**Background**

A hobby brand sells parts for small model aircraft, tiny cars and moving toys through its online shop. It needs a micro metal-gear servo that turns a control horn to a commanded angle. Most of its returns are stripped gears, burnt-out motors and outputs damaged when the buyer pushes on a horn. The product is mid-priced: cost matters, but a returned servo costs more than a slightly dearer gear.

**Goals**

- 180 degrees of travel, from pulses of 500 to 2,500 microseconds.
- 900 degrees per second unloaded and 0.044 N m at stall, on 5 V, drawing about 1.25 W at stall.
- Hold 0.11 kg steadily at 10 mm from the output axis.
- Take a 40 N push along the output when a horn is fitted.
- Survive a jammed control surface without burning out.

**Constraints**

- 200,000 a year.
- It drops into an opening of 16.3 x 8.5 mm, which has a relief for the lead at the output end. Two M1.6 screws hold it, 20.25 mm apart, with the output axis 6.2 mm from the nearer one.
- Existing horns must fit: 28-tooth spline, 3.9 mm across, with an M1.6 centre screw.
- The lead is 150 mm long and ends in a three-way plug of 2.54 mm pitch for 0.64 mm square pins.
- At most 24 mm tall overall, and under 5 g with the plug but without the wires.
- It works in dust and damp air, but not in water.
- The maker produces small turned parts and mouldings. Its finest gear hob is module 0.3, and assembly is by hand with bench presses.

The designer's answer:

**What the output has to carry**

The steady load is 0.11 x 9.81 x 0.010 = 0.011 N m, a quarter of the stall torque. Stall therefore sizes the teeth and shafts, and the steady load sizes the electrical protection. At 5 V, 1.25 W means 0.25 A, or 20 ohm in the motor circuit.

The opening leaves little choice of outline. I take 16.05 x 8.3 mm, which clears it by 0.125 mm at each end and 0.1 mm at each side.

**Reaching 300:1 in an 8.3 mm width**

A coreless motor 4 mm across and 8 mm long runs at 45,000 rpm and stalls at 0.25 mN m. Its winding is 17 ohm; fuse and bridge add 3. The output needs 150 rpm, so the reduction is 300:1.

Our own hob cannot cut this train. At module 0.3 a 42-tooth wheel would be about 13 mm across. I use module 0.15 and buy the tooth forms as cold-drawn brass rod and pinion wire, which our lathes cut to length.

Four equal stages would need about 12:50 each, with wheels near 7.8 mm across, leaving under 0.3 mm for each wall. Five stages fit: 12:24, then four of 12:42. The large wheels are 6.56 mm across, and the case is hollowed beside them to a wall of about 0.7 mm.

At 90% a mesh, stall torque is 0.25 x 300 x 0.59 = 44 mN m.

**Stacking the gears on few axes**

The motor stands upright in the far corner. Laid flat it would need a right-angle gear stage. The position sensor stands upright under the output. A deck carries the gears, with the motor below it and the sensor sunk into it.

Gears 2 and 4 share a main pin 4.07 mm from the output axis. Gear 3 turns on the sensor's own shaft, under the output gear. Gear 1 has a separate pin and hangs with its wheel up, level with wheel 3. Overlapping wheels pass 0.35 mm apart.

Pinions are shifted out and wheels in by 0.4 module, and the wheels have long teeth. This gives a contact ratio of about 1.5. It falls below 1 only when the centres open by 0.085 mm. Running play takes 0.045 mm of that, and warmth and damp 0.015 mm, so the moulds' pin positions must be fitted within 0.02 mm.

Faces widen towards the output, from 0.5 to 1.8 mm. At the last mesh the tooth force is 0.044 / 0.00315 = 14 N. With a form factor near 0.3, the root stress is 14 / (1.8 x 0.15 x 0.3) = about 170 MPa, against roughly 300 MPa yield for drawn C360 brass.

The main pin is 0.8 mm, hardened, and held at both ends. One fixed only in the deck would carry the last mesh as a cantilever.

**Joining wheels to pinions**

Each wheel is broached to fit stub teeth on its pinion. The teeth carry the torque; a 0.03 mm press on their tips only centres and holds the wheel. The press closes the running bore, so that bore is reamed last, with the wheel on.

**An output that feels its own angle**

Spline and gear teeth come from different drawn profiles, so the output is two brass pieces. The spline's shank slips into the gear's hub in retaining compound, and a 1 mm steel cross pin locks it. The pin stands out on one side and meets blocks in the case at 105 degrees either way, beyond the commanded 90 and inside the sensor's 240-degree range.

A geared sensor would add lash between output and reading. Instead an acetal coupling in the gear grips the sensor's D-shaft 0.02 mm tight. Four crush ribs take the press in the gear, so the coupling's bore hardly closes.

A phosphor bronze bush, 4 mm inside and 1.4 mm long with its flange, guides the output above. The sensor's brass bush guides it below. The shank stands on the end of the sensor's hardened shaft, so a push on the horn goes down that shaft to the floor of the sensor's pocket and bypasses gear 3.

**A case that keeps the gear centres**

The case is three injection mouldings: a middle with the deck, a top cover with tower and tabs, and a bottom cover. At 200,000 a year the moulds pay. All draw along the output axis, with 0.8 mm walls and half a degree of draft.

ABS fills walls this thin less readily, and unfilled nylon swells too much in damp air for these gear centres. PA6-GF30 does both jobs.

Spigots on the deck grip the top cover without play, because each gear pin is held by both mouldings. Lips locate the lower seam.

Three screws close the case, two from above and one from below. A fourth, placed symmetrically, would lie 2.5 mm from the motor's axis. The can's radius is 2.0 and the screw's 0.5, which leaves no wall.

**Board, jam protection and lead**

A 0.4 mm FR4 board lies under motor and sensor, and both solder straight into it. It is pegged under two posts of the middle case, with ledges in the bottom cover beneath it and a foam pad under the motor.

A resettable fuse in series with the motor holds 0.09 A in a warm case. The steady load takes an estimated 0.076 A. The fuse lies beside the motor, whose heat helps it trip in a held stall. The controller is to back off sooner, by keeping the root-mean-square current over a second under 0.09 A; its program is still to be written.

The three wires leave at the lower seam, between two jaws where a tooth kinks them into a trough. A pull then reaches the jaws before the solder.

**Building it and opening it**

1. Press each wheel on its pinion, ream the bore and wash the gear.
2. Press the motor's pinion on its shaft, solder motor and lead to the loose board, and press that unit into the middle case from below.
3. Press the sensor in from above and solder its pins under the board.
4. Push in both gear pins and stack gears 2, 1, 3 and 4.
5. Assemble the output and press it on the sensor's shaft, with the press's force stop set at 55 N.
6. Fit the top cover with its bush, then the bottom cover, the screws and the label.

The screws give access to the gears. A failed motor or sensor means a new servo.

**Check against the brief**

- **Travel:** the mechanism allows 210 degrees between stops, so 180 fits. The response to the pulses is to be tested once the controller's program is written.
- **Speed:** missed by whatever the gears drag: 45,000 / 300 = 150 rpm, or 900 degrees per second, before gear drag and with no margin; the loss is to be tested. Before release the motor needs a winding that runs faster by that loss and still stalls at 0.25 mN m. It will draw more than 0.25 A at stall, so stall power, fuse, the controller's 0.09 A limit and winding heat have to be worked out again.
- **Stall torque:** 0.044 N m by calculation, with no margin. It rests on 90% a mesh, so it is to be tested. A shortfall calls for a stronger motor.
- **Stall power:** met with the present winding only, 5² / 20 = 1.25 W in the motor circuit; the faster one will take more. How much more the buyer allows is still to be asked.
- **Steady load:** within the fuse's warm rating by estimate with the present winding. The faster one draws more than 0.076 A, so this is to be worked out again and tested hot.
- **40 N push:** the sensor is rated for 60 N. Its pocket's floor, 0.8 mm with a slot for the pins, and the case screws, which carry the push back up to the tabs, are to be tested.
- **Jam:** to be tested. By estimate the slowest fuse trips within about four minutes, with the present winding near 115 °C. The winding's limit has to come from the motor's maker; if it is lower, the fuse must trip sooner.
- **Opening, screws, horn and plug:** met in size: 16.05 x 8.3 mm in 16.3 x 8.5 mm; 1.9 mm holes 20.25 mm apart, the nearer 6.2 mm from the output axis; 28 teeth, 3.9 mm across, with an M1.6 thread; three contacts at 2.54 mm for 0.64 mm pins. The spline's fit in existing horns is to be tried. The lead is ordered at 150 mm.
- **Height:** met, 21.7 mm of the 24 mm allowed, from the bottom screw's head, which stands 0.3 mm below the base, to the spline's tip.
- **Mass:** estimated at 3.8 g with the plug, and 4.4 g on a heavier tally. Both are under 5 g; to be weighed.
- **Dust and damp:** to be tested. The screwed seams and grease do the sealing; lips and spigots back only parts of the seams, and there is no gasket. If the test fails, one is needed.
- **Cost:** not costed; parts, moulds and hand assembly at 200,000 a year have to be priced.

Three weak spots remain. There is no clutch, so a crash reaches the teeth directly. That stays open: the shock on the last mesh has to be worked out before release; above the brass's yield, that pair needs a stronger metal or a clutch. The sensor's 1 mm shaft sees an estimated 390 MPa at stall, so its maker has to confirm its yield and fatigue strength. Pressing the output onto it takes an estimated 41 to 51 N, close to the sensor's 60 N limit, so that press has a force stop, set between them at 55 N. The floor of the sensor's pocket takes the same force, and is to be tested at 55 N as well as at 40 N. The model still has the present winding and fuse.

design.py (build123d, millimetres) builds the pieces and their assembly, and ends with product, the parts list, where each made piece names the folder of its shop programs. Its other words: bodies: what moves as one, the first standing still; joins: how the copies of a body hold; joints: a tree, each at 0 in the pose drawn; couples: gears, screws, belts and cables; cables: drawn only; order: each copy with the way it comes from, and how far; show: about six seconds of the product at work; stands: false if it is held, hung or bolted down; mounted: what a wall, door or bench holds; yearly: how many are made in a year; spec: the ratings, loads, sizes and flows of such a product; drives: what moves each axis; tools: tool points with their payload; tolerances: datums, sizes and fits that matter, by piece.

FILE: design.py
"""Micro servo: a coreless motor, five brass spur stages (300:1), a potentiometer and a control board in a three-part case."""
from math import acos, cos, pi, radians, sin, tan

from build123d import *


LENGTH, WIDTH, CORNER_R = 16.05, 8.3, 0.6
LOWER_SEAM, UPPER_SEAM, LABEL_Z, TOWER_Z, RIM_Z = 4.2, 10.5, 16.2, 18.05, 18.6
BEVEL_LONG, BEVEL_HIGH = 1.3, 1.1
EDGE_R, BASE_R, SEAM_BREAK = 0.15, 0.5, 0.06
TOWER_R, LOBE_R, WAIST_R = 4.25, 2.35, 0.8
RIM_R, TONGUE_W, RIM_EDGE_R, RIM_WAIST_R = 3.4, 1.7, 0.4, 0.3
NOTCH, NOTCH_R = (2.0, 2.1), 1.05
TOP_NOTCH_Z, BOTTOM_NOTCH_Z = 16.7, 0.6
TAB_Z, TAB_SIDE, TAB_TIP, TAB_CORNER_R, TAB_EDGE_R = 11.4, 2.1, 3.8, 0.4, 0.1
TAB_T = 0.7
TAB_HOLE, TAB_PITCH = 1.9, 20.25  # for M1.6 mounting screws
LABEL_X, LABEL_LONG, LABEL_WIDE, LABEL_T, LABEL_R = 12.75, 3.7, 7.7, 0.05, 0.4
WALL, DRAFT, INNER_R, FLOOR_R = 0.8, 0.5, 0.24, 0.18  # glass-filled nylon, which keeps its size along the flow, from the gate at the output end
ROOF, NOTCH_WALL = 0.7, 0.5  # under the tower's rim and behind the screw notches
DECK_Z, DECK_UNDER = UPPER_SEAM, UPPER_SEAM - WALL
LIP_T, LIP_HIGH, LIP_GAP, SIDE_LIP, END_LIP, END_LIP_Y = 0.35, 0.5, 0.06, 8, 2, -0.8  # locating lips at the lower seam
SPIGOT_T, SPIGOT_HIGH, SPIGOT_LONG, SPIGOT_PITCH = 0.5, 0.7, 3.2, 8.2  # on the deck
SPIGOT_GRIP = 0.02  # a side: the top cover's walls spring over the spigots, without play
LEAD_IN, SEAT_LEAD, SLIP, SEAT_PRESS = 0.15, 0.3, 0.02, 0.03  # chamfers of small and large seats, play, grip of moulded seats

# Case screws: two from above, one from below. Each crosses both seams and taps into the far cover.
SCREW_END, SCREW_Y = 1.05, 3.0
HEAD_D, HEAD_H, RECESS_W, RECESS_T, RECESS_DEEP, RECESS_EYE = 1.75, 0.9, 1.35, 0.36, 0.6, 0.8
SCREW_D, SCREW_PITCH, TOP_SCREW_L, BOTTOM_SCREW_L = 1.0, 0.25, 15, 13
SCREW_HOLE, PILOT_D, PILOT_SPARE, BOSS_R = 1.05, 0.85, 0.6, 0.9
TOP_SCREWS = [(SCREW_END, -SCREW_Y), (SCREW_END, SCREW_Y)]
BOTTOM_SCREW = (LENGTH - SCREW_END, -SCREW_Y)
LIFT = HEAD_H - BOTTOM_NOTCH_Z  # the bottom screw's head is the lowest point

# Gear train: 12:24, then four times 12:42, greased. Gear 1 hangs wheel up, level with wheel 3.
# The wheels' long teeth give a contact ratio of 1.5, which stays over 1 until the centres open by 0.085.
# Running play takes 0.045 of that, warmth and damp 0.015, and the moulds' pins are fitted within 0.02.
MODULE, PRESSURE_ANGLE, SHIFT, THINNING = 0.15, 20, 0.4, 0.01
PINION_ADDENDUM, WHEEL_ADDENDUM, PINION_DEDENDUM, WHEEL_DEDENDUM = 1, 1.25, 1.35, 1.25  # in modules
PINION_TEETH, FIRST_TEETH, WHEEL_TEETH = 12, 24, 42
CENTRE_PLAY, END_PLAY, WHEEL_GAP = 0.02, 0.1, 0.35  # each stack floats END_PLAY either way
FIRST_RATIO, STAGE_RATIO = FIRST_TEETH / PINION_TEETH, WHEEL_TEETH / PINION_TEETH
RATIO = FIRST_RATIO * STAGE_RATIO**4
CENTRES = MODULE * (PINION_TEETH + WHEEL_TEETH) / 2 + CENTRE_PLAY
FIRST_CENTRES = MODULE * (PINION_TEETH + FIRST_TEETH) / 2 + CENTRE_PLAY
FIRST_ANGLE, MOTOR_ANGLE = -17, 66  # main pin to first pin, first pin to motor
OUTPUT = (4.1, 0)
MAIN = (OUTPUT[0] + CENTRES, 0)
FIRST = (MAIN[0] + CENTRES * cos(radians(FIRST_ANGLE)), CENTRES * sin(radians(FIRST_ANGLE)))
MOTOR = (FIRST[0] + FIRST_CENTRES * cos(radians(MOTOR_ANGLE)), FIRST[1] + FIRST_CENTRES * sin(radians(MOTOR_ANGLE)))
PAD_R, PAD_HIGH = 0.7, 0.2  # thrust pads round the pins, inside the pinions' roots
WHEEL_FACE = {1: 0.5, 2: 0.5, 3: 0.5, 4: 0.7}
WHEEL_Z = {2: DECK_Z + PAD_HIGH + END_PLAY}  # the underside of each wheel
WHEEL_Z[1] = WHEEL_Z[3] = WHEEL_Z[2] + WHEEL_FACE[2] + WHEEL_GAP
WHEEL_Z[4] = WHEEL_Z[3] + WHEEL_FACE[3] + WHEEL_GAP
TOOTHED = {1: 1.35, 2: 1.6, 3: 1.8, 4: 2.9}  # each pinion's length with its stub
NECK_D, NECK = {1: 1.35, 2: 1.45, 4: 1.45}, {1: 1.4, 2: 0.1, 3: 0, 4: 1.7}  # plain ends: 1 passes wheel 4, 2 carries gear 4, 4 passes the stop pin
PINION_BORE = {1: 0.83, 2: 0.83, 3: 1.03, 4: 0.83}  # reamed 0.03 over the bought pins and sensor shaft
# Each wheel is broached to its pinion's stub teeth, which carry the torque. Their tips centre it and hold it against the shoulder.
# That press closes the pinion's running bore, so the bore is sized last: it is reamed with the wheel on.
STUB_D, WHEEL_BORE, PRESS, BREAK = 1.8, 1.6, 0.03, 0.05
MOTOR_PINION_LONG, MOTOR_PINION_BORE = 1.2, 0.69  # reamed within 0.004 for the ground shaft
MOTOR_PINION_Z = WHEEL_Z[1] + (WHEEL_FACE[1] - MOTOR_PINION_LONG) / 2
PIN_D, PIN_BOSS_R = 0.8, 0.95  # the pins are pushed in by hand and trapped between blind holes in deck and cover
PIN_Z, MAIN_PIN_L, FIRST_PIN_L = 8.9, 9, 6

# Output. The spline is the 28-tooth 3.9 micro servo spline, with an M1.6 thread for the horn screw.
SPLINE_D, SPLINE_ROOT, SPLINE_TEETH, SPLINE_LAND, SPLINE_CHAMFER = 3.9, 3.5, 28, 0.1, 0.28
SPLINE_TIP_Z, SPLINE_LONG = 21.4, 3.1
THREAD_D, THREAD_PITCH, THREAD_SINK = 1.6, 0.35, 2.0
THREAD_DEEP, TAP_DRILL, TAP_DRILL_DEEP = 3.0, 1.25, 3.7
BUSH_OD, BUSH_ID, BUSH_CHAMFER = 5.0, 4.0, 0.12
FLANGE_D, FLANGE_T, BUSH_PRESS = 5.4, 0.15, 0.05  # the bush is pressed in from inside; its flange lies between the roof and the output's collar
JOURNAL_PLAY, COLLAR_D, COLLAR_PLAY = 0.04, 4.5, 0.2  # the output stands on the sensor's shaft, with all its end play above the collar
BUSH_Z = TOWER_Z - ROOF
BUSH_LONG = RIM_Z - BUSH_Z
OUTPUT_Z = WHEEL_Z[4] + WHEEL_FACE[4] + WHEEL_GAP
OUTPUT_FACE = 1.8
HUB_TOP = SPLINE_TIP_Z - SPLINE_LONG
# The shank slips into the gear's hub in retaining compound and turns freely until the cross pin is in; the journal keeps its size.
SOCKET_D, SHANK_LONG = 3.0, 2.9  # gear and spline come from two profiles, so they are two pieces
STOP_D, STOP_L, STOP_REACH, STOP_Z = 1, 5, 3.2, 16.2  # the cross pin is the stop, and locks the shank
STOP_HOLE, SHANK_HOLE = 0.99, 1.03  # tight in the hub, close in the shank
# An acetal coupling, pressed into the gear from below, grips the sensor's D-shaft without lash. Gear and shaft then act as one
# spindle between the bush and the sensor's bearing. A push goes from the shank's end down that shaft, past gear 3.
COUPLING_LONG = HUB_TOP - SHANK_LONG - OUTPUT_Z
COUPLING_PRESS, D_GRIP, D_ROUND = 0.06, 0.02, 0.6  # in the gear, on the shaft, and the round length before the flat
COUPLING_BAND = 0.035  # either way on the moulded outside
COUPLING_CORE, RIBS, RIB_W, RIB_ANGLE = 2.6, 4, 0.4, 45  # crush ribs take the press in the gear, so that it hardly closes the bore
TRAVEL, STOP_ANGLE = 90, 105  # either way from the middle
GEAR_ROOM_R, LOBE_ROOM_R, BLOCK_R, BLOCK_W = 3.45, 1.45, 2.75, 1.2  # round the wheels and inside the tower

# Motor. Both pins stand to one side of its axis, so it fits the board one way only; the board's pegs then clock it.
VOLTS, MOTOR_OHMS, FUSE_OHMS = 5, 17, 3  # the winding, and the resettable fuse with the bridge
MOTOR_D, MOTOR_L, MOTOR_SHAFT, NOSE_D, NOSE_H = 4, 8, 0.7, 1.6, 0.4
TERMINAL_D, MOTOR_PIN_PITCH, MOTOR_PIN_Y = 0.4, 1.6, -0.9
MOTOR_Z, MOTOR_SEAT, SEAT_WALL, MOTOR_HOLE, MOTOR_ROOM_R = 9.8, 2.6, 0.7, 2.5, 2.12
MOTOR_RPM, MOTOR_STALL, MESH_EFFICIENCY = 45000, 0.00025, 0.9
STALL = MOTOR_STALL * RATIO * MESH_EFFICIENCY**5  # 0.044 N m

# Potentiometer: pressed from above into a pocket with a floor. Its three pins reach down into the board.
POT_SIDE, POT_CORNER_R, POT_H, POT_FLOOR, POT_BUSH_D, POT_BUSH_H = 5.6, 1.8, 2.0, 0.5, 2.4, 0.3
POT_STEP_D, POT_SHAFT, POT_SHAFT_FLAT = 1.3, 1.0, 0.3
POT_Z = DECK_Z - POT_BUSH_H - POT_H
PIN_SLOT = (1, 3.4)  # in the pocket's floor

# Board: on the pegs of two posts, and between their shoulders and the bottom cover's ledges
BOARD_T, BOARD_GAP, BOARD_CUT, TAIL = 0.4, 0.15, 1.9, 0.2
BOARD_TOP = MOTOR_Z - MOTOR_L
BOARD_Z = BOARD_TOP - BOARD_T
PEG_X, PEG_Y, PEG_D, PEG_HOLE, PEG_LONG, POST_T, POST_WIDE = 3.25, 2.4, 0.74, 0.8, 0.9, 0.9, 1.4
LEDGE_LONG, LEDGE_WIDE = 2.8, 0.45  # the near ledges run into the screw bosses
TAPE_T, TAPE_LONG, TAPE_WIDE, TAPE_R, TAPE_Y = 0.8, 3, 2, 0.5, 0.7  # right under the motor, which it holds up; sticky on the cover's side only
PAD_PITCH, PAD_HOLE, LEAD_PAD_X, POT_PAD_X = 1.15, 0.5, 3.3, 4.6
PEGS = [(PEG_X, k * PEG_Y) for k in (-1, 1)]
LEAD_PADS = [(LEAD_PAD_X, k * PAD_PITCH) for k in (-1, 0, 1)]
POT_PADS = [(POT_PAD_X, k * PAD_PITCH) for k in (-1, 0, 1)]
MOTOR_PADS = [(MOTOR[0] + k * MOTOR_PIN_PITCH / 2, MOTOR[1] + MOTOR_PIN_Y) for k in (-1, 1)]

# Lead. Its three wires fill a channel between two jaws at the lower seam, where a tooth kinks them into a trough.
LEAD_D, LEAD_GAP, LEAD_CHANNEL, LEAD_TURN = 0.6, 0.45, 1.9, 2.7
JAW_LONG, JAW_WIDE, TOOTH_X, TOOTH_R, TOOTH_HIGH = 1.5, 2.7, 0.8, 0.5, 0.2
LEAD_Z = LOWER_SEAM - LEAD_GAP / 2
PLUG_LONG, PLUG_WIDE, PLUG_T, PLUG_PITCH, PLUG_KEY = 14, 7.9, 2.6, 2.54, 0.7  # JR servo plug, for 0.64 square pins
PLUG_ENTRY, PLUG_SOCKET, PLUG_WINDOW = (2, 1.6, 1.6), (6.5, 0.9, 0.9), (2, 1.5, 0.4)
PLUG_AT, PLUG_ANGLE = (-5.4, 12.5), 100  # the lead is drawn short of its 150

UP = (Align.CENTER, Align.CENTER, Align.MIN)
DOWN = (Align.CENTER, Align.CENTER, Align.MAX)


def polar(r, angle):
    return r * cos(angle), r * sin(angle)


def tip_diameter(teeth):
    return MODULE * (teeth + 2 * (PINION_ADDENDUM + SHIFT if teeth == PINION_TEETH else WHEEL_ADDENDUM - SHIFT))


def gear_plan(teeth):
    """Involute teeth with round roots, the first one on +x. Pinions are shifted out and wheels in by the same amount."""
    shift, dedendum = (SHIFT, PINION_DEDENDUM) if teeth == PINION_TEETH else (-SHIFT, WHEEL_DEDENDUM)
    pitch, tip, angle = MODULE * teeth / 2, tip_diameter(teeth) / 2, radians(PRESSURE_ANGLE)
    base, root = pitch * cos(angle), pitch + MODULE * (shift - dedendum)
    foot = max(base, root + 0.38 * MODULE)
    low = min(foot, root + MODULE / 2)

    def half(r):
        roll = acos(min(1, base / r))
        return (MODULE * (pi / 2 + 2 * shift * tan(angle)) - THINNING) / (2 * pitch) + tan(angle) - angle - tan(roll) + roll

    flank, edges = (foot, foot + 0.45 * (tip - foot), tip), []
    for k in range(teeth):
        here, beyond = 2 * pi * k / teeth, 2 * pi * (k + 1) / teeth
        gap = (here + half(foot), (here + beyond) / 2, beyond - half(foot))
        edges += [Edge.make_three_point_arc(*[polar(r, here + side * half(r)) for r in flank]) for side in (-1, 1)]
        edges.append(Edge.make_three_point_arc(*[polar(tip, here + side * half(tip)) for side in (-1, 0, 1)]))
        edges.append(Edge.make_three_point_arc(*[polar(r, a) for r, a in zip((low, root, low), gap)]))
        if foot > low:
            edges += [Edge.make_line(polar(low, a), polar(foot, a)) for a in gap[::2]]
    return Face(Wire(edges))


def spline_plan():
    step, land = 2 * pi / SPLINE_TEETH, SPLINE_LAND / SPLINE_D
    tooth = ((SPLINE_D, -land), (SPLINE_D, land), (SPLINE_ROOT, step / 2 - land / 2), (SPLINE_ROOT, step / 2 + land / 2))
    return Face(Wire.make_polygon([polar(d / 2, k * step + a) for k in range(SPLINE_TEETH) for d, a in tooth]))


def stub_plan():
    """A wheel's bore: the pinion's teeth as far as the stub's tips, clear of their roots."""
    with BuildSketch() as plan:
        add(gear_plan(PINION_TEETH))
        Circle(STUB_D / 2, mode=Mode.INTERSECT)
        Circle(WHEEL_BORE / 2)
    return plan.face()


def pot_plan(grow=0.0):
    with BuildSketch() as plan:
        RectangleRounded(POT_SIDE + 2 * grow, POT_SIDE + 2 * grow, POT_CORNER_R + grow)
    return plan.face()


def disc(place, radius):
    with BuildSketch() as plan:
        with Locations(place):
            Circle(radius)
    return plan.face()


def case_plan():
    with BuildSketch() as plan:
        with Locations((LENGTH / 2, 0)):
            RectangleRounded(LENGTH, WIDTH, CORNER_R)
    return plan.face()


def corner_plan(screws, long, wide, radius):
    """Rounded blocks that reach so far in from the corners at these screws."""
    with BuildSketch() as plan:
        with Locations(*[(LENGTH * (x > LENGTH / 2), WIDTH / 2 * y / abs(y)) for x, y in screws]):
            RectangleRounded(2 * long, 2 * wide, radius)
    return plan.sketch


def room_plan():
    """The inside of the case between its walls and its three screw bosses."""
    near, far, side = WALL, LENGTH - WALL, WIDTH / 2 - WALL
    x, y, r, boss = SCREW_END + BOSS_R, SCREW_Y - BOSS_R, INNER_R, BOSS_R - INNER_R
    corners = [(near, y, r), (near, -y, r), (x, -y, boss), (x, -side, r), (LENGTH - x, -side, r), (LENGTH - x, -y, boss), (far, -y, r), (far, side, r), (x, side, r), (x, y, boss)]
    with BuildSketch() as plan:
        with BuildLine():
            FilletPolyline([c[:2] for c in corners], radius=[c[2] for c in corners], close=True)
        make_face()
    return plan.face()


def behind_notches(screws):
    return corner_plan(screws, *[size + NOTCH_WALL for size in NOTCH], NOTCH_R + NOTCH_WALL)


def tower_plan():
    with BuildSketch() as plan:
        with Locations(OUTPUT):
            Circle(TOWER_R)
            Rectangle(OUTPUT[0] + 1, WIDTH + 1, align=(Align.MAX, Align.CENTER))
            Rectangle(CENTRES, 2 * LOBE_R, align=(Align.MIN, Align.CENTER))
        with Locations(MAIN):
            Circle(LOBE_R)
        fillet([v for v in plan.vertices() if OUTPUT[0] + 1 < v.X < MAIN[0] - 0.1], WAIST_R)
        add(case_plan(), mode=Mode.INTERSECT)
        fillet([v for v in plan.vertices() if v.X > OUTPUT[0] and abs(v.Y) > WIDTH / 2 - 0.01], WAIST_R)
        add(corner_plan(TOP_SCREWS, *NOTCH, NOTCH_R), mode=Mode.SUBTRACT)
    return plan.face()


def base_plan():
    with BuildSketch() as plan:
        add(case_plan())
        add(corner_plan([BOTTOM_SCREW], *NOTCH, NOTCH_R), mode=Mode.SUBTRACT)
        fillet([plan.vertices().sort_by_distance(corner)[0] for corner in ((LENGTH - NOTCH[0], -WIDTH / 2), (LENGTH, NOTCH[1] - WIDTH / 2))], BASE_R + 0.1)
    return plan.face()


def rim_plan():
    with BuildSketch() as plan:
        with Locations(OUTPUT):
            Circle(RIM_R)
        with Locations((OUTPUT[0] + CENTRES / 2, 0)):
            SlotCenterToCenter(CENTRES, TONGUE_W)
        fillet([v for v in plan.vertices() if OUTPUT[0] < v.X < MAIN[0] - 0.1 and abs(v.Y) > 0.1], RIM_WAIST_R)
    return plan.face()


def tab_plan():
    side = WIDTH / 2
    with BuildSketch() as plan:
        with BuildLine():
            near = ThreePointArc((-TAB_SIDE, side), (-TAB_TIP, 0), (-TAB_SIDE, -side))
            far = ThreePointArc((LENGTH + TAB_SIDE, -side), (LENGTH + TAB_TIP, 0), (LENGTH + TAB_SIDE, side))
            Line(near @ 1, far @ 0)
            Line(far @ 1, near @ 0)
        make_face()
        fillet(plan.vertices(), TAB_CORNER_R)
    return plan.face()


def lip_plan(gap=0.0):
    """The lips on the inner half of the wall: one along each side and one at the far end, beside the motor."""
    reach = LIP_T + gap
    with BuildSketch() as plan:
        with Locations(*[(LENGTH / 2, side * (WIDTH / 2 - WALL + reach / 2)) for side in (-1, 1)]):
            Rectangle(SIDE_LIP + 2 * gap, reach)
        with Locations((LENGTH - WALL + reach / 2, END_LIP_Y)):
            Rectangle(reach, END_LIP + 2 * gap)
    return plan.sketch


def spigot_plan():
    """Two spigots along each side, clear of wheel 2, and one at each end."""
    inset = SPIGOT_T / 2 - SPIGOT_GRIP
    with BuildSketch() as plan:
        with Locations(MAIN):
            with GridLocations(SPIGOT_PITCH, WIDTH - 2 * (WALL + inset), 2, 2):
                Rectangle(SPIGOT_LONG, SPIGOT_T)
        with Locations((WALL + inset, 0), (LENGTH - WALL - inset, 0)):
            Rectangle(SPIGOT_T, SPIGOT_LONG)
    return plan.sketch


def drafted(plan, start, end, edge=0.0):
    """A prism that narrows by the draft from the height start to the height end, where its edge may be rounded."""
    way = (0, 0, 1 if end > start else -1)
    with BuildPart() as prism:
        extrude(Pos(0, 0, start) * plan, abs(end - start), dir=way)
        draft(prism.faces().filter_by(Plane.XY, reverse=True), Plane((0, 0, start), z_dir=way), DRAFT)
        if edge:
            fillet(prism.edges().group_by(Axis.Z)[-1 if end > start else 0], edge)
    return prism.part


def jaw_plan():
    with BuildSketch() as plan:
        RectangleRounded(2 * JAW_LONG, JAW_WIDE, 2 * INNER_R)
    return plan.face()


def across_lead():
    """On the axis of the tooth that kinks the lead."""
    return Location((TOOTH_X, 0, LOWER_SEAM + TOOTH_R - TOOTH_HIGH), (90, 0, 0))


def lead_channel():
    """The way through the lower jaw: a flared mouth, then the trough."""
    floor = LOWER_SEAM - LEAD_GAP
    with BuildPart() as channel:
        with BuildSketch(Plane.XZ):
            Polygon((0, floor - LEAD_IN), (LEAD_IN, floor), (JAW_LONG + WALL, floor), (JAW_LONG + WALL, LOWER_SEAM), (0, LOWER_SEAM), align=None)
        extrude(amount=LEAD_CHANNEL / 2, both=True)
        with Locations(across_lead()):
            Cylinder(TOOTH_R + LEAD_GAP, LEAD_CHANNEL)
    return channel.part


def bottom_room():
    """The tub, less the lead's lower jaw and the board's ledges."""
    with BuildPart() as room:
        add(drafted(room_plan(), LOWER_SEAM, WALL, FLOOR_R))
        add(drafted(disc(MOTOR, MOTOR_ROOM_R), LOWER_SEAM, BOARD_Z))
        extrude(behind_notches([BOTTOM_SCREW]), BOTTOM_NOTCH_Z + NOTCH_WALL, dir=(0, 0, 1), mode=Mode.SUBTRACT)
        add(drafted(jaw_plan(), WALL, LOWER_SEAM), mode=Mode.SUBTRACT)
        with Locations((PEG_X, 0, WALL), (MAIN[0], 0, WALL)):
            with GridLocations(0, WIDTH - 2 * WALL, 1, 2):
                Box(LEDGE_LONG, 2 * LEDGE_WIDE, BOARD_Z - WALL, align=UP, mode=Mode.SUBTRACT)
    return room.part


def make_bottom_cover():
    with BuildPart() as cover:
        add(drafted(case_plan(), LOWER_SEAM, BOTTOM_NOTCH_Z, TAB_EDGE_R))
        add(drafted(base_plan(), LOWER_SEAM, 0, BASE_R))
        chamfer(cover.edges().group_by(Axis.Z)[-1], SEAM_BREAK)
        add(bottom_room(), mode=Mode.SUBTRACT)
        extrude(Pos(0, 0, LOWER_SEAM) * lip_plan(LIP_GAP), -LIP_HIGH - 2 * LIP_GAP, mode=Mode.SUBTRACT)
        add(lead_channel(), mode=Mode.SUBTRACT)
        with Locations((0, 0, LOWER_SEAM)):
            with Locations(BOTTOM_SCREW):
                Hole(SCREW_HOLE / 2)
            with Locations(*TOP_SCREWS):
                CounterSinkHole(PILOT_D / 2, SCREW_HOLE / 2, LOWER_SEAM - TOP_NOTCH_Z + TOP_SCREW_L + PILOT_SPARE, 90)
    return cover.part


def post_plan(side, wide):
    """One of the board's two posts, from its inner face outward."""
    with BuildSketch() as plan:
        with Locations((PEG_X, side * (PEG_Y - POST_WIDE / 2 + wide / 2))):
            Rectangle(POST_T, wide)
    return plan.face()


def middle_room():
    """The bay under the deck, less the sensor's pocket, the motor's seat, the pins' bosses, the posts' ribs and the lead's upper jaw."""
    seat, mouth, under = (MOTOR_D - SEAT_PRESS) / 2, MOTOR_Z - MOTOR_SEAT, POT_Z - WALL
    with BuildPart() as room:
        add(drafted(room_plan(), LOWER_SEAM, DECK_UNDER, FLOOR_R))
        with BuildSketch(Plane.XY.offset(under)):
            RectangleRounded(2 * (OUTPUT[0] + POT_SIDE / 2 + SEAT_WALL), WIDTH, POT_CORNER_R + 2 * SEAT_WALL)
        extrude(amount=DECK_UNDER - under, mode=Mode.SUBTRACT)
        for plan in (jaw_plan(), *[post_plan(side, POST_WIDE + WALL) for side in (-1, 1)]):
            add(drafted(plan, under, LOWER_SEAM), mode=Mode.SUBTRACT)
        with Locations((*MOTOR, mouth)):
            Cylinder(MOTOR_D / 2 + SEAT_WALL, MOTOR_SEAT, align=UP, mode=Mode.SUBTRACT)
            Box(MOTOR_D, MOTOR_D, MOTOR_SEAT, align=Align.MIN, mode=Mode.SUBTRACT)
        with Locations((*MAIN, DECK_UNDER), (*FIRST, DECK_UNDER)):
            Cylinder(PIN_BOSS_R, DECK_UNDER - PIN_Z + WALL, align=DOWN, mode=Mode.SUBTRACT)
        add(drafted(disc(MOTOR, MOTOR_ROOM_R), LOWER_SEAM, mouth))
        with Locations((*MOTOR, mouth)):
            Cone(MOTOR_ROOM_R - BREAK, seat, SEAT_LEAD, align=UP)
            Cylinder(seat, MOTOR_SEAT, align=UP)
    return room.part


def pot_pocket():
    """Open to the top, with a flared mouth, and a slot in its floor for the pins."""
    seat = pot_plan(-SEAT_PRESS / 2)
    with BuildPart() as pocket:
        extrude(Pos(*OUTPUT, POT_Z) * seat, DECK_Z - POT_Z)
        loft([Pos(*OUTPUT, DECK_Z - POT_BUSH_H) * seat, Pos(*OUTPUT, DECK_Z) * pot_plan(LEAD_IN)])
        with BuildSketch(Plane.XY.offset(POT_Z)):
            with Locations((POT_PAD_X, 0)):
                RectangleRounded(*PIN_SLOT, INNER_R)
        extrude(amount=-WALL)
    return pocket.part


def make_middle_case():
    with BuildPart() as case:
        add(drafted(case_plan(), LOWER_SEAM, UPPER_SEAM))
        chamfer(case.edges().group_by(Axis.Z)[-1], SEAM_BREAK)
        add(pot_pocket(), mode=Mode.SUBTRACT)
        extrude(Pos(0, 0, DECK_Z - POT_BUSH_H) * spigot_plan(), POT_BUSH_H + SPIGOT_HIGH)
        chamfer(case.edges().group_by(Axis.Z)[-1], LEAD_IN)
        extrude(Pos(0, 0, LOWER_SEAM) * lip_plan(), -LIP_HIGH)
        chamfer(case.edges().group_by(Axis.Z)[0], 2 * BREAK)
        add(middle_room(), mode=Mode.SUBTRACT)
        with Locations(across_lead()):
            Cylinder(TOOTH_R, LEAD_CHANNEL - 2 * LIP_GAP)
        for side in (-1, 1):
            add(drafted(post_plan(side, POST_WIDE), POT_Z - WALL, BOARD_TOP))
        with Locations(*[(*peg, BOARD_TOP) for peg in PEGS]):
            Cylinder(PEG_D / 2, PEG_LONG, align=DOWN)
        chamfer(case.edges().group_by(Axis.Z)[0], SEAT_LEAD, LEAD_IN)
        with Locations((*FIRST, DECK_Z + PAD_HIGH), (*MAIN, DECK_Z + PAD_HIGH)):
            Cylinder(PAD_R, PAD_HIGH, align=DOWN)
            CounterSinkHole(PIN_D / 2, PIN_D / 2 + LEAD_IN, DECK_Z + PAD_HIGH - PIN_Z, 90)
        with Locations((*MOTOR, DECK_Z)):
            Hole(MOTOR_HOLE / 2, WALL)
        with Locations(*[(*screw, DECK_Z) for screw in (*TOP_SCREWS, BOTTOM_SCREW)]):
            Hole(SCREW_HOLE / 2, DECK_Z - LOWER_SEAM)
    return case.part


def block_plan():
    """The two blocks that the stop pin meets at the ends of its track."""
    with BuildSketch() as plan:
        for side in (-1, 1):
            with Locations(Location(OUTPUT, side * STOP_ANGLE)):
                with Locations((BLOCK_R, side * STOP_D / 2)):
                    Rectangle(BLOCK_W, BLOCK_W, align=(Align.MIN, Align.MIN if side > 0 else Align.MAX))
    return plan.sketch


def top_room():
    """The gear room, hollowed round the wheels, with the bush's seat and the upper holes of both gear pins."""
    ceiling, blocks = LABEL_Z - WALL, OUTPUT_Z + OUTPUT_FACE + WHEEL_GAP
    with BuildPart() as room:
        add(drafted(room_plan(), UPPER_SEAM, ceiling, FLOOR_R))
        split(bisect_by=bevel_plane().offset(-WALL), keep=Keep.BOTTOM)
        add(drafted(disc(OUTPUT, GEAR_ROOM_R), UPPER_SEAM, BUSH_Z))
        add(drafted(disc(MAIN, GEAR_ROOM_R), UPPER_SEAM, OUTPUT_Z))
        with BuildSketch(Plane.XY.offset(OUTPUT_Z)):
            with Locations((OUTPUT[0] + CENTRES / 2, 0)):
                SlotCenterToCenter(CENTRES, 2 * LOBE_ROOM_R)
        extrude(amount=BUSH_Z - OUTPUT_Z)
        for plan in (block_plan(), behind_notches(TOP_SCREWS)):
            extrude(Pos(0, 0, blocks) * plan, BUSH_Z - blocks, dir=(0, 0, 1), mode=Mode.SUBTRACT)
        with Locations((*OUTPUT, BUSH_Z)):
            Cylinder(BUSH_OD / 2, BUSH_LONG, align=UP)
            Cone(BUSH_OD / 2 + 2 * BREAK, BUSH_OD / 2, SEAT_LEAD, align=UP)
        for place, top, roof, pin in ((FIRST, WHEEL_Z[1] + WHEEL_FACE[1] + NECK[1], ceiling, FIRST_PIN_L), (MAIN, WHEEL_Z[4] + TOOTHED[4] + NECK[4], BUSH_Z, MAIN_PIN_L)):
            seat = top + END_PLAY
            with Locations((*place, seat)):
                Cylinder(PIN_D / 2 + WALL, roof - seat, align=UP, mode=Mode.SUBTRACT)
                Cylinder(PIN_D / 2, PIN_Z + pin + 2 * END_PLAY - seat, align=UP)
                Cone(PIN_D / 2 + LEAD_IN, PIN_D / 2, LEAD_IN, align=UP)
    return room.part


def bevel_plane():
    return Plane(origin=(LENGTH - BEVEL_LONG, 0, LABEL_Z), z_dir=(BEVEL_HIGH, 0, BEVEL_LONG))


def make_top_cover():
    with BuildPart() as cover:
        add(drafted(case_plan(), TAB_Z, LABEL_Z))
        split(bisect_by=bevel_plane(), keep=Keep.BOTTOM)
        fillet([e for e in cover.edges() if e.bounding_box().min.Z > LABEL_Z - BEVEL_HIGH - 0.1], EDGE_R)
        add(drafted(case_plan().split(Plane.YZ.offset(OUTPUT[0]), Keep.BOTTOM), TAB_Z, TOP_NOTCH_Z, EDGE_R))
        add(drafted(tower_plan(), TAB_Z, TOWER_Z, EDGE_R))
        extrude(Pos(0, 0, TOWER_Z) * rim_plan(), RIM_Z - TOWER_Z, dir=(0, 0, 1))
        fillet(cover.edges().group_by(Axis.Z)[-1], RIM_EDGE_R)
        extrude(Pos(0, 0, UPPER_SEAM) * case_plan(), TAB_Z - UPPER_SEAM)
        chamfer(cover.edges().group_by(Axis.Z)[0], SEAM_BREAK)
        add(drafted(tab_plan(), TAB_Z, TAB_Z + TAB_T, TAB_EDGE_R))
        with Locations((LENGTH / 2, 0, TAB_Z + TAB_T)):
            with GridLocations(TAB_PITCH, 0, 2, 1):
                Hole(TAB_HOLE / 2, TAB_T)
        add(top_room(), mode=Mode.SUBTRACT)
        with Locations(*[(*screw, TOP_NOTCH_Z) for screw in TOP_SCREWS]):
            Hole(SCREW_HOLE / 2, TOP_NOTCH_Z - UPPER_SEAM)
        with Locations(Location((*BOTTOM_SCREW, UPPER_SEAM), (180, 0, 0))):
            CounterSinkHole(PILOT_D / 2, SCREW_HOLE / 2, BOTTOM_NOTCH_Z + BOTTOM_SCREW_L + PILOT_SPARE - UPPER_SEAM, 90)
    return cover.part


def make_label():
    with BuildPart() as label:
        with BuildSketch():
            RectangleRounded(LABEL_LONG, LABEL_WIDE, LABEL_R)
        extrude(amount=LABEL_T)
    return label.part


def turned(profile):
    """A solid of revolution about z from (diameter, z) corners."""
    with BuildPart() as body:
        with BuildSketch(Plane.XZ):
            Polygon((0, profile[0][1]), *[(d / 2, z) for d, z in profile], (0, profile[-1][1]), align=None)
        revolve(axis=Axis.Z)
    return body.part


def pinion_profile(n):
    """From z = 0 up: the stub that the wheel is pressed on, the shoulder, the teeth. Pinion 1 has its neck before the stub, 2 and 4 after the teeth."""
    stub, clear = STUB_D + PRESS, tip_diameter(PINION_TEETH) + 0.2
    toothed = [(stub - 3 * BREAK, 0), (stub, 2 * BREAK), (stub, WHEEL_FACE[n]), (clear, WHEEL_FACE[n]), (clear, TOOTHED[n])]
    if n == 1:
        return [(NECK_D[n], -NECK[n]), (NECK_D[n], 0), *toothed]
    return toothed + ([(NECK_D[n], TOOTHED[n]), (NECK_D[n], TOOTHED[n] + NECK[n])] if NECK[n] else [])


def pinion(n):
    with BuildPart() as part:
        extrude(gear_plan(PINION_TEETH), TOOTHED[n] + NECK[n], dir=(0, 0, 1), both=True)
        add(turned(pinion_profile(n)), mode=Mode.INTERSECT)
        Hole(PINION_BORE[n] / 2)
    return part.part


def wheel(n):
    with BuildPart() as part:
        extrude(gear_plan(FIRST_TEETH if n == 1 else WHEEL_TEETH), WHEEL_FACE[n], dir=(0, 0, 1))
        extrude(stub_plan(), WHEEL_FACE[n], dir=(0, 0, 1), mode=Mode.SUBTRACT)
    return part.part


def make_first_pinion():
    return pinion(1)


def make_second_pinion():
    return pinion(2)


def make_third_pinion():
    return pinion(3)


def make_fourth_pinion():
    return pinion(4)


def make_first_wheel():
    return wheel(1)


def make_second_wheel():
    return wheel(2)


def make_third_wheel():
    return wheel(3)


def make_fourth_wheel():
    return wheel(4)


def make_motor_pinion():
    with BuildPart() as part:
        extrude(gear_plan(PINION_TEETH), MOTOR_PINION_LONG, dir=(0, 0, 1))
        with Locations(Location((0, 0, 0), (180, 0, 0))):
            CounterSinkHole(MOTOR_PINION_BORE / 2, MOTOR_PINION_BORE / 2 + BREAK, counter_sink_angle=90)
    return part.part


def hub_profile():
    """From the gear's face up: the thrust collar and the journal."""
    collar, top, journal = BUSH_Z - FLANGE_T - COLLAR_PLAY - OUTPUT_Z, HUB_TOP - OUTPUT_Z, BUSH_ID - JOURNAL_PLAY
    return [(COLLAR_D, OUTPUT_FACE), (COLLAR_D, collar), (journal, collar), (journal, top - LEAD_IN), (journal - 2 * LEAD_IN, top)]


def make_output_gear():
    across = tip_diameter(WHEEL_TEETH)
    with BuildPart() as gear:
        extrude(gear_plan(WHEEL_TEETH), OUTPUT_FACE, dir=(0, 0, 1))
        add(turned([(across - 2 * LEAD_IN, 0), (across + 2 * (OUTPUT_FACE - LEAD_IN), OUTPUT_FACE)]), mode=Mode.INTERSECT)
        add(turned(hub_profile()))
        with Locations((0, 0, HUB_TOP - OUTPUT_Z)):
            CounterSinkHole(SOCKET_D / 2, SOCKET_D / 2 + LEAD_IN, counter_sink_angle=90)
        with Locations(Location((0, 0, STOP_Z - OUTPUT_Z), (0, 90, 0))):
            Hole(STOP_HOLE / 2)
    return gear.part


def coupling_bore():
    """A funnel, a round length that centres the shaft, then a ramp up to the flat."""
    bore, flat = POT_SHAFT - D_GRIP, POT_SHAFT_FLAT - D_GRIP / 2
    with BuildPart() as hole:
        add(turned([(bore + 2 * LEAD_IN, 0), (bore, LEAD_IN), (bore, COUPLING_LONG)]))
        with BuildSketch(Plane.XZ):
            Polygon((bore, D_ROUND - 2 * SEAT_LEAD), (bore, COUPLING_LONG), (flat, COUPLING_LONG), (flat, D_ROUND + SEAT_LEAD), align=None)
        extrude(amount=bore, both=True, mode=Mode.SUBTRACT)
    return hole.part


def make_sensor_coupling():
    outside = SOCKET_D + COUPLING_PRESS
    with BuildPart() as coupling:
        with BuildSketch():
            Circle(COUPLING_CORE / 2)
            with PolarLocations(COUPLING_CORE / 2, RIBS, RIB_ANGLE):
                Rectangle(COUPLING_CORE / 2, RIB_W)
        extrude(amount=COUPLING_LONG)
        add(turned([(outside, 0), (outside, COUPLING_LONG - SEAT_LEAD), (outside - 2 * LEAD_IN, COUPLING_LONG)]), mode=Mode.INTERSECT)
        add(coupling_bore(), mode=Mode.SUBTRACT)
    return coupling.part


def shank_profile():
    shank = SOCKET_D - SLIP
    return [(shank - 2 * LEAD_IN, -SHANK_LONG), (shank, LEAD_IN - SHANK_LONG), (shank, 0)]


def make_spline_shaft():
    """z = 0 is the shoulder that seats on the gear's hub."""
    with BuildPart() as shaft:
        extrude(spline_plan(), SPLINE_LONG, dir=(0, 0, 1))
        add(turned([(SPLINE_D + 2 * SPLINE_LONG - 2 * SPLINE_CHAMFER, 0), (SPLINE_D - 2 * SPLINE_CHAMFER, SPLINE_LONG)]), mode=Mode.INTERSECT)
        add(turned(shank_profile()))
        with Locations((0, 0, SPLINE_LONG)):
            CounterSinkHole(THREAD_D / 2, THREAD_SINK / 2, THREAD_DEEP, 90)
            Hole(TAP_DRILL / 2, TAP_DRILL_DEEP)
        with Locations(Location((0, 0, STOP_Z - HUB_TOP), (0, 90, 0))):
            Hole(SHANK_HOLE / 2)
    return shaft.part


def bush_profile():
    """From the flange up; z = 0 is the face that seats under the tower's roof."""
    outside = BUSH_OD + BUSH_PRESS
    return [(FLANGE_D, -FLANGE_T), (FLANGE_D, 0), (outside, 0), (outside, BUSH_LONG - LEAD_IN), (outside - 2 * BREAK, BUSH_LONG)]


def make_output_bush():
    with BuildPart() as bush:
        add(turned(bush_profile()))
        with Locations((0, 0, BUSH_LONG)):
            CounterSinkHole(BUSH_ID / 2, BUSH_ID / 2 + BUSH_CHAMFER, counter_sink_angle=90)
        chamfer(bush.edges().group_by(Axis.Z)[0].sort_by(SortBy.RADIUS)[0], 2 * BREAK)
    return bush.part


def dowel(d, length):
    with BuildPart() as pin:
        Cylinder(d / 2, length, align=UP)
        chamfer(pin.edges().filter_by(GeomType.CIRCLE), LEAD_IN)
    return pin.part


def make_main_pin():
    return dowel(PIN_D, MAIN_PIN_L)


def make_first_pin():
    return dowel(PIN_D, FIRST_PIN_L)


def make_stop_pin():
    return dowel(STOP_D, STOP_L)


def screw(length):
    with BuildPart() as part:
        Cylinder(HEAD_D / 2, HEAD_H, align=UP)
        fillet(part.edges().group_by(Axis.Z)[-1], 0.6 * HEAD_H)
        fillet(part.edges().group_by(Axis.Z)[0], 2 * BREAK)
        for plane in (Plane.XZ, Plane.YZ):
            with BuildSketch(plane):
                with Locations((0, HEAD_H)):
                    Trapezoid(RECESS_W, RECESS_DEEP, 58, rotation=180, align=(Align.CENTER, Align.MIN))
            extrude(amount=RECESS_T / 2, both=True, mode=Mode.SUBTRACT)
        with Locations((0, 0, HEAD_H)):
            Cone(RECESS_T / 2, RECESS_EYE / 2, RECESS_DEEP, align=DOWN, mode=Mode.SUBTRACT)
        Cylinder(SCREW_D / 2, length, align=DOWN)
        chamfer(part.edges().group_by(Axis.Z)[0], 0.6 * SCREW_PITCH)
    return part.part


def make_top_screw():
    return screw(TOP_SCREW_L)


def make_bottom_screw():
    return screw(BOTTOM_SCREW_L)


def make_motor_can():
    """The front face lies on z = 0; two terminal pins stand out of the rear cap."""
    with BuildPart() as can:
        Cylinder(MOTOR_D / 2, MOTOR_L, align=DOWN)
        fillet(can.edges().filter_by(GeomType.CIRCLE), EDGE_R)
        Cylinder(NOSE_D / 2, NOSE_H, align=UP)
        with Locations((0, 0, NOSE_H)):
            Hole(MOTOR_SHAFT / 2 + SLIP, MOTOR_L - 0.5)
        with Locations((0, MOTOR_PIN_Y, -MOTOR_L)):
            with GridLocations(MOTOR_PIN_PITCH, 0, 2, 1):
                Cylinder(TERMINAL_D / 2, BOARD_T + TAIL, align=DOWN)
        chamfer(can.edges().group_by(Axis.Z)[0], LEAD_IN)
    return can.part


def make_motor_rotor():
    with BuildPart() as rotor:
        with Locations((0, 0, 1 - MOTOR_L)):
            Cylinder(MOTOR_SHAFT / 2, MOTOR_L - 1 + MOTOR_PINION_Z + MOTOR_PINION_LONG - MOTOR_Z, align=UP)
        chamfer(rotor.edges().group_by(Axis.Z)[-1], BREAK)
    return rotor.part


def make_potentiometer_body():
    """The face that lies on the pocket's floor is z = 0."""
    with BuildPart() as body:
        extrude(pot_plan(), POT_H)
        chamfer(body.edges().group_by(Axis.Z)[0], LEAD_IN)
        Cylinder(POT_BUSH_D / 2, POT_H + POT_BUSH_H, align=UP)
        with Locations((0, 0, POT_H + POT_BUSH_H)):
            Hole((POT_STEP_D + SLIP) / 2, POT_H + POT_BUSH_H - POT_FLOOR)
        with Locations((POT_PAD_X - OUTPUT[0], 0)):
            with GridLocations(0, PAD_PITCH, 1, 3):
                Cylinder(TERMINAL_D / 2, POT_Z - BOARD_Z + TAIL, align=DOWN)
        chamfer(body.edges().group_by(Axis.Z)[0], LEAD_IN)
    return body.part


def make_potentiometer_shaft():
    """Its foot stands on the body's floor. Gear 3 turns on the round length, over the step; the flat lies inside the coupling."""
    step, flat, tip = WHEEL_Z[3] - END_PLAY - POT_Z, OUTPUT_Z + D_ROUND - POT_Z, OUTPUT_Z + COUPLING_LONG - POT_Z
    with BuildPart() as shaft:
        add(turned([(POT_STEP_D, POT_FLOOR), (POT_STEP_D, step), (POT_SHAFT, step), (POT_SHAFT, tip - LEAD_IN), (POT_SHAFT - 2 * LEAD_IN, tip)]))
        with Locations((POT_SHAFT_FLAT, 0, flat)):
            Box(POT_SHAFT, POT_SHAFT, tip - flat, align=(Align.MIN, Align.CENTER, Align.MIN), mode=Mode.SUBTRACT)
    return shaft.part


def board_corners():
    """The board's outline: it clears the walls and the near screw bosses, and is cut back at the far one."""
    near, far, side = SCREW_END + BOSS_R + BOARD_GAP, LENGTH - WALL - BOARD_GAP, WIDTH / 2 - WALL - BOARD_GAP
    return [(near, side), (near, -side), (far - BOARD_CUT, -side), (far, BOARD_CUT - side), (far, side)]


def make_board():
    with BuildPart() as board:
        with BuildSketch():
            Polygon(board_corners(), align=None)
        extrude(amount=BOARD_T)
        with Locations(*LEAD_PADS, *POT_PADS, *MOTOR_PADS):
            Hole(PAD_HOLE / 2)
        with Locations(*PEGS):
            Hole(PEG_HOLE / 2)
    return board.part


def make_board_tape():
    with BuildPart() as tape:
        with BuildSketch():
            RectangleRounded(TAPE_LONG, TAPE_WIDE, TAPE_R)
        extrude(amount=TAPE_T)
    return tape.part


def make_plug():
    """The wires enter at x = 0. Two bevelled edges key it; windows take the contacts' latches."""
    with BuildPart() as plug:
        Box(PLUG_LONG, PLUG_WIDE, PLUG_T, align=(Align.MIN, Align.CENTER, Align.MIN))
        chamfer(plug.edges().filter_by(Axis.X).group_by(Axis.Z)[0], PLUG_KEY)
        with GridLocations(0, PLUG_PITCH, 1, 3):
            with Locations((0, 0, PLUG_T / 2)):
                Box(*PLUG_ENTRY, align=(Align.MIN, Align.CENTER, Align.CENTER), mode=Mode.SUBTRACT)
            with Locations((PLUG_LONG, 0, PLUG_T / 2)):
                Box(*PLUG_SOCKET, align=(Align.MAX, Align.CENTER, Align.CENTER), mode=Mode.SUBTRACT)
            with Locations((PLUG_LONG / 2, 0, PLUG_T)):
                Box(*PLUG_WINDOW, align=DOWN, mode=Mode.SUBTRACT)
    return plug.part


def point(place, z):
    return [place[0], place[1], z + LIFT]


def at(place, z, angle=0):
    return Location(point(place, z), (0, 0, angle))


def inverted(place, z, angle=0):
    return Location(point(place, z), (180, 0, -angle))


def meshed(angle, teeth, toward):
    """The angle of a pinion that lies in the direction toward from a wheel at this angle, tooth in gap."""
    return (toward + (teeth * (toward - angle) - 180) / PINION_TEETH) % (360 / PINION_TEETH)

if __name__ == "__main__":
    top_screw = make_top_screw()
    fourth = meshed(0, WHEEL_TEETH, 0)
    third = meshed(fourth, WHEEL_TEETH, 180)
    second = meshed(third, WHEEL_TEETH, 0)
    first = meshed(second, WHEEL_TEETH, FIRST_ANGLE)
    assembly = Compound(children=[
        at((0, 0), 0) * make_middle_case(),  # Middle case-1
        at((0, 0), 0) * make_top_cover(),  # Top cover-1
        at((0, 0), 0) * make_bottom_cover(),  # Bottom cover-1
        at((LABEL_X, 0), LABEL_Z) * make_label(),  # Label-1
        *[at(place, TOP_NOTCH_Z, 30) * top_screw for place in TOP_SCREWS],  # Top screw
        inverted(BOTTOM_SCREW, BOTTOM_NOTCH_Z) * make_bottom_screw(),  # Bottom screw-1
        at(OUTPUT, BUSH_Z) * make_output_bush(),  # Output bush-1
        at(OUTPUT, HUB_TOP) * make_spline_shaft(),  # Spline shaft-1
        at(OUTPUT, OUTPUT_Z) * make_output_gear(),  # Output gear-1
        Location(point((OUTPUT[0] + STOP_REACH - STOP_L, 0), STOP_Z), (0, 90, 0)) * make_stop_pin(),  # Stop pin-1
        at(OUTPUT, OUTPUT_Z) * make_sensor_coupling(),  # Sensor coupling-1
        at(MAIN, WHEEL_Z[4], fourth) * make_fourth_pinion(),  # Fourth pinion-1
        at(MAIN, WHEEL_Z[4], fourth) * make_fourth_wheel(),  # Fourth wheel-1
        at(OUTPUT, WHEEL_Z[3], third) * make_third_pinion(),  # Third pinion-1
        at(OUTPUT, WHEEL_Z[3], third) * make_third_wheel(),  # Third wheel-1
        at(MAIN, WHEEL_Z[2], second) * make_second_pinion(),  # Second pinion-1
        at(MAIN, WHEEL_Z[2], second) * make_second_wheel(),  # Second wheel-1
        inverted(FIRST, WHEEL_Z[1] + WHEEL_FACE[1], first) * make_first_pinion(),  # First pinion-1
        inverted(FIRST, WHEEL_Z[1] + WHEEL_FACE[1], first) * make_first_wheel(),  # First wheel-1
        at(MAIN, PIN_Z) * make_main_pin(),  # Main pin-1
        at(FIRST, PIN_Z) * make_first_pin(),  # First pin-1
        at(MOTOR, MOTOR_PINION_Z, meshed(first, FIRST_TEETH, MOTOR_ANGLE)) * make_motor_pinion(),  # Motor pinion-1
        at(MOTOR, MOTOR_Z) * make_motor_can(),  # Motor can-1
        at(MOTOR, MOTOR_Z) * make_motor_rotor(),  # Motor rotor-1
        at(OUTPUT, POT_Z) * make_potentiometer_body(),  # Potentiometer body-1
        at(OUTPUT, POT_Z) * make_potentiometer_shaft(),  # Potentiometer shaft-1
        at((0, 0), BOARD_Z) * make_board(),  # Board-1
        at((MOTOR[0], MOTOR[1] + TAPE_Y), WALL) * make_board_tape(),  # Board tape-1
        at(PLUG_AT, -LIFT, PLUG_ANGLE) * make_plug(),  # Plug-1
    ])


def made(folder, material, finish):
    return {"folder": folder, "material": material, "finish": finish}


def case_screw(length):
    return {"bought": f"pan head tapping screw 1 x {length}, cross recess", "material": "steel", "finish": "nickel",
            "threads": [{"male": True, "d": SCREW_D, "pitch": -SCREW_PITCH, "from": [0, 0, 0], "to": [0, 0, -length]}]}


def gear_pin(length):
    return {"bought": f"hardened and ground pin {PIN_D} x {length}", "material": "stainless steel 420", "finish": "steel"}


def hinge(name, body, place, z):
    return {"name": name, "type": "hinge", "on": "case", "moves": body, "at": point(place, z), "axis": [0, 0, 1]}


def lead_wire(k, colour):
    """Up from its pad, out between the jaws, under their tooth, and round to the plug."""
    way, turn = polar(1, radians(PLUG_ANGLE)), LEAD_TURN - k * LEAD_D
    entry = (PLUG_AT[0] + PLUG_ENTRY[0] * way[0] + k * PLUG_PITCH * way[1], PLUG_AT[1] + PLUG_ENTRY[0] * way[1] - k * PLUG_PITCH * way[0])
    return {"d": LEAD_D, "finish": f"{colour} plastic", "through": [
        ["case", point(LEAD_PADS[k + 1], BOARD_TOP), [0, 0, 1]],
        ["case", point((JAW_LONG, k * LEAD_D), LEAD_Z), [-1, 0, 0]],
        ["case", point((TOOTH_X, k * LEAD_D), LEAD_Z - TOOTH_HIGH), [-1, 0, 0]],
        ["case", point((0, k * LEAD_D), LEAD_Z), [-1, 0, 0]],
        ["case", point((-turn, LEAD_TURN), LEAD_Z - LEAD_D), [0, 1, -0.25]],
        ["case", [*entry, PLUG_T / 2], [*way, 0]]]}


MOTOR_NAME = "coreless motor 4 x 8, shaft 0.7, 5 V, 17 ohm, 45000 rpm, with solder pins"
POT_NAME = "servo potentiometer 5.6 x 5.6, 5k linear, 240 deg, brass bush, hardened D shaft 1, 60 N push, with board pins"
GEARS = {1: "First", 2: "Second", 3: "Third", 4: "Fourth"}
ABOVE, BELOW = [0, 0, 1], [0, 0, -1]

product = {
    "name": "Micro metal gear servo",
    "yearly": 200000,
    "pieces": {
        "Middle case": made("middle_case", "PA6-GF30", "black plastic"),
        "Top cover": made("top_cover", "PA6-GF30", "black plastic"),
        "Bottom cover": made("bottom_cover", "PA6-GF30", "black plastic"),
        "Label": made("label", "PET", "black plastic"),
        "Output bush": made("output_bush", "phosphor bronze", "bronze"),
        "Spline shaft": made("spline_shaft", "brass C360", "brass"),
        "Output gear": made("output_gear", "brass C360", "brass"),
        "Sensor coupling": made("sensor_coupling", "acetal (POM)", "white plastic"),
        **{f"{gear} {kind}": made(f"{gear.lower()}_{kind}", "brass C360", "brass") for gear in GEARS.values() for kind in ("pinion", "wheel")},
        "Motor pinion": made("motor_pinion", "brass C360", "brass"),
        "Board": made("board", "FR4", "green plastic"),
        "Board tape": made("board_tape", "foam", "white foam"),
        "Top screw": case_screw(TOP_SCREW_L),
        "Bottom screw": case_screw(BOTTOM_SCREW_L),
        "Main pin": gear_pin(MAIN_PIN_L),
        "First pin": gear_pin(FIRST_PIN_L),
        "Stop pin": {"bought": f"ISO2338 {STOP_D}x{STOP_L}"},
        "Motor can": {"bought": MOTOR_NAME, "material": "steel, nickel plated", "finish": "nickel", "grams": 0.42},
        "Motor rotor": {"bought": MOTOR_NAME, "material": "stainless steel", "finish": "steel", "grams": 0.03},
        "Potentiometer body": {"bought": POT_NAME, "material": "PBT", "finish": "green plastic", "grams": 0.11},
        "Potentiometer shaft": {"bought": POT_NAME, "material": "stainless steel 420", "finish": "steel", "grams": 0.07},
        "Plug": {"bought": "JR servo plug, 3 contacts, 2.54 pitch, 3 A, crimped on its lead", "material": "PA6", "finish": "black plastic", "grams": 0.3},
    },
    "bodies": {
        "case": ["Middle case-1"],
        "output": ["Spline shaft-1", "Output gear-1", "Stop pin-1", "Sensor coupling-1", "Potentiometer shaft-1"],
        **{f"gear {n}": [f"{gear} pinion-1", f"{gear} wheel-1"] for n, gear in GEARS.items()},
        "rotor": ["Motor rotor-1", "Motor pinion-1"],
    },
    "joins": [
        *[[f"{gear} wheel-1", f"{gear} pinion-1", "press"] for gear in GEARS.values()],
        ["Motor pinion-1", "Motor rotor-1", "press"],
        ["Spline shaft-1", "Output gear-1", "glue"],
        ["Sensor coupling-1", "Output gear-1", "press"],
        ["Sensor coupling-1", "Potentiometer shaft-1", "press"],
        ["Stop pin-1", "Output gear-1", "press"],
        ["Output bush-1", "Top cover-1", "press"],
        ["Motor can-1", "Middle case-1", "press"],
        ["Potentiometer body-1", "Middle case-1", "press"],
        ["Potentiometer body-1", "Board-1", "solder"],
        ["Motor can-1", "Board-1", "solder"],
        ["Board tape-1", "Bottom cover-1", "glue"],
        ["Label-1", "Top cover-1", "glue"],
    ],
    "tolerances": {"Sensor coupling": {"features": [{"at": [*polar((SOCKET_D + COUPLING_PRESS) / 2, radians(RIB_ANGLE)), COUPLING_LONG / 2], "size": [-COUPLING_BAND, COUPLING_BAND]}]}},
    "joints": [
        # The range is the controller's; the stop pin meets the top cover's blocks at STOP_ANGLE.
        {**hinge("output", "output", OUTPUT, BUSH_Z + BUSH_LONG / 2), "range": [-TRAVEL, TRAVEL]},
        *[hinge(f"gear {n}", f"gear {n}", place, WHEEL_Z[n] + WHEEL_FACE[n]) for n, place in ((4, MAIN), (3, OUTPUT), (2, MAIN), (1, FIRST))],
        hinge("rotor", "rotor", MOTOR, MOTOR_Z),
    ],
    "couples": [
        {"follows": "gear 4", "drive": "output", "ratio": -STAGE_RATIO, "between": ["Fourth pinion-1", "Output gear-1"]},
        {"follows": "gear 3", "drive": "gear 4", "ratio": -STAGE_RATIO, "between": ["Third pinion-1", "Fourth wheel-1"]},
        {"follows": "gear 2", "drive": "gear 3", "ratio": -STAGE_RATIO, "between": ["Second pinion-1", "Third wheel-1"]},
        {"follows": "gear 1", "drive": "gear 2", "ratio": -STAGE_RATIO, "between": ["First pinion-1", "Second wheel-1"]},
        {"follows": "rotor", "drive": "gear 1", "ratio": -FIRST_RATIO, "between": ["Motor pinion-1", "First wheel-1"]},
    ],
    "drives": [{"joint": "output", "by": ["Motor can-1", "Motor rotor-1"], "rated": round(STALL / 4, 3), "peak": round(STALL, 3), "speed": round(6 * MOTOR_RPM / RATIO), "brake": False}],
    "tools": [{"on": "Spline shaft-1", "at": point(OUTPUT, SPLINE_TIP_Z), "payload_kg": 0.11}],
    # One rail: 5 V from the host, 0.25 A at stall, on the red wire (J1.2) and back on the brown one (J1.1); 32 AWG, plug rated 3 A.
    # Command: the orange wire (J1.3) carries the 500 to 2500 us pulse through R1 to the capture input of U1, an ATtiny102.
    # Motor: U2, a DRV8837 bridge (1.8 A, cuts out on a short), feeds its two pins, which are soldered into the board (M1).
    # Overload: F1, a resettable fuse in series with the motor, holds 0.12 A, and 0.09 A in the warm case (the rated load takes 0.076).
    # It lies beside the motor's can, whose heat helps a held stall to trip it, whatever U1 does.
    # U1 backs off before that: it keeps the mean of current squared over a second under (0.09 A)^2, from duty and speed. Its program is left out
    # Sensor: its three pins are soldered into the board (RV1); the middle one, the wiper, feeds the converter of U1.
    # There is no brake, fan or stop button: the host stops the servo by cutting the rail.
    "cables": [lead_wire(k, colour) for k, colour in zip((-1, 0, 1), ("brown", "red", "orange"))],
    "order": [
        {"put": ["Middle case-1"]},
        # Motor and lead are soldered to the loose board; a bead of glue goes over the lead's joints.
        {"group": "motor", "steps": [{"put": ["Motor can-1", "Motor rotor-1"]}, {"put": ["Motor pinion-1"], "from": ABOVE, "travel": 3}, {"put": ["Board-1"], "from": BELOW, "travel": 3}]},
        # The press nests the board and guides the case by its walls, so that the pegs enter as the motor seats.
        {"put": ["@motor"], "from": BELOW, "travel": 12},
        # The pocket leads the sensor's pins into their holes; they are soldered from under the board.
        {"put": ["Potentiometer body-1", "Potentiometer shaft-1"], "from": ABOVE, "travel": 12},
        {"put": ["Plug-1"], "from": ABOVE, "travel": 5},
        {"put": ["Main pin-1", "First pin-1"], "from": ABOVE, "travel": 7},
        # Each gear is reamed and washed after its wheel is pressed on, before it goes on its pin.
        *[step for n in (2, 1, 3, 4) for step in (
            {"group": f"gear {n}", "steps": [{"put": [f"{GEARS[n]} pinion-1"]}, {"put": [f"{GEARS[n]} wheel-1"], "from": ABOVE if n == 1 else BELOW, "travel": 3}]},
            {"put": [f"@gear {n}"], "from": ABOVE, "travel": 8})],
        # The coupling is pressed in on a D-mandrel, its flat toward the stop pin.
        {"group": "output", "steps": [
            {"put": ["Output gear-1"]}, {"put": ["Spline shaft-1"], "from": ABOVE, "travel": 4},
            {"put": ["Stop pin-1"], "from": [1, 0, 0], "travel": 7}, {"put": ["Sensor coupling-1"], "from": BELOW, "travel": 3}]},
        {"put": ["@output"], "from": ABOVE, "travel": 6},
        {"group": "top", "steps": [{"put": ["Top cover-1"]}, {"put": ["Output bush-1"], "from": BELOW, "travel": 9}]},
        {"put": ["@top"], "from": ABOVE, "travel": 13},
        {"group": "bottom", "steps": [{"put": ["Bottom cover-1"]}, {"put": ["Board tape-1"], "from": ABOVE, "travel": 5}]},
        {"put": ["@bottom"], "from": BELOW, "travel": 5},
        {"put": ["Top screw-1", "Top screw-2"], "from": ABOVE, "travel": 18},
        {"put": ["Bottom screw-1"], "from": BELOW, "travel": 15},
        {"put": ["Label-1"], "from": ABOVE, "travel": 7},
    ],
    "show": [
        {"move": {"output": TRAVEL}, "seconds": 1.2},
        {"move": {"output": -TRAVEL}, "seconds": 2},
        {"move": {"output": TRAVEL / 2}, "seconds": 1.6},
        {"move": {"output": 0}, "seconds": 1.2},
    ],
    "stands": False,
    "mounted": ["Top cover-1"],
    "spec": {"grams": 3.8, "volts": VOLTS, "watts": VOLTS**2 / (MOTOR_OHMS + FUSE_OHMS), "loads": [{"joint": "output", "newton_metres": round(STALL, 3)}]},
}
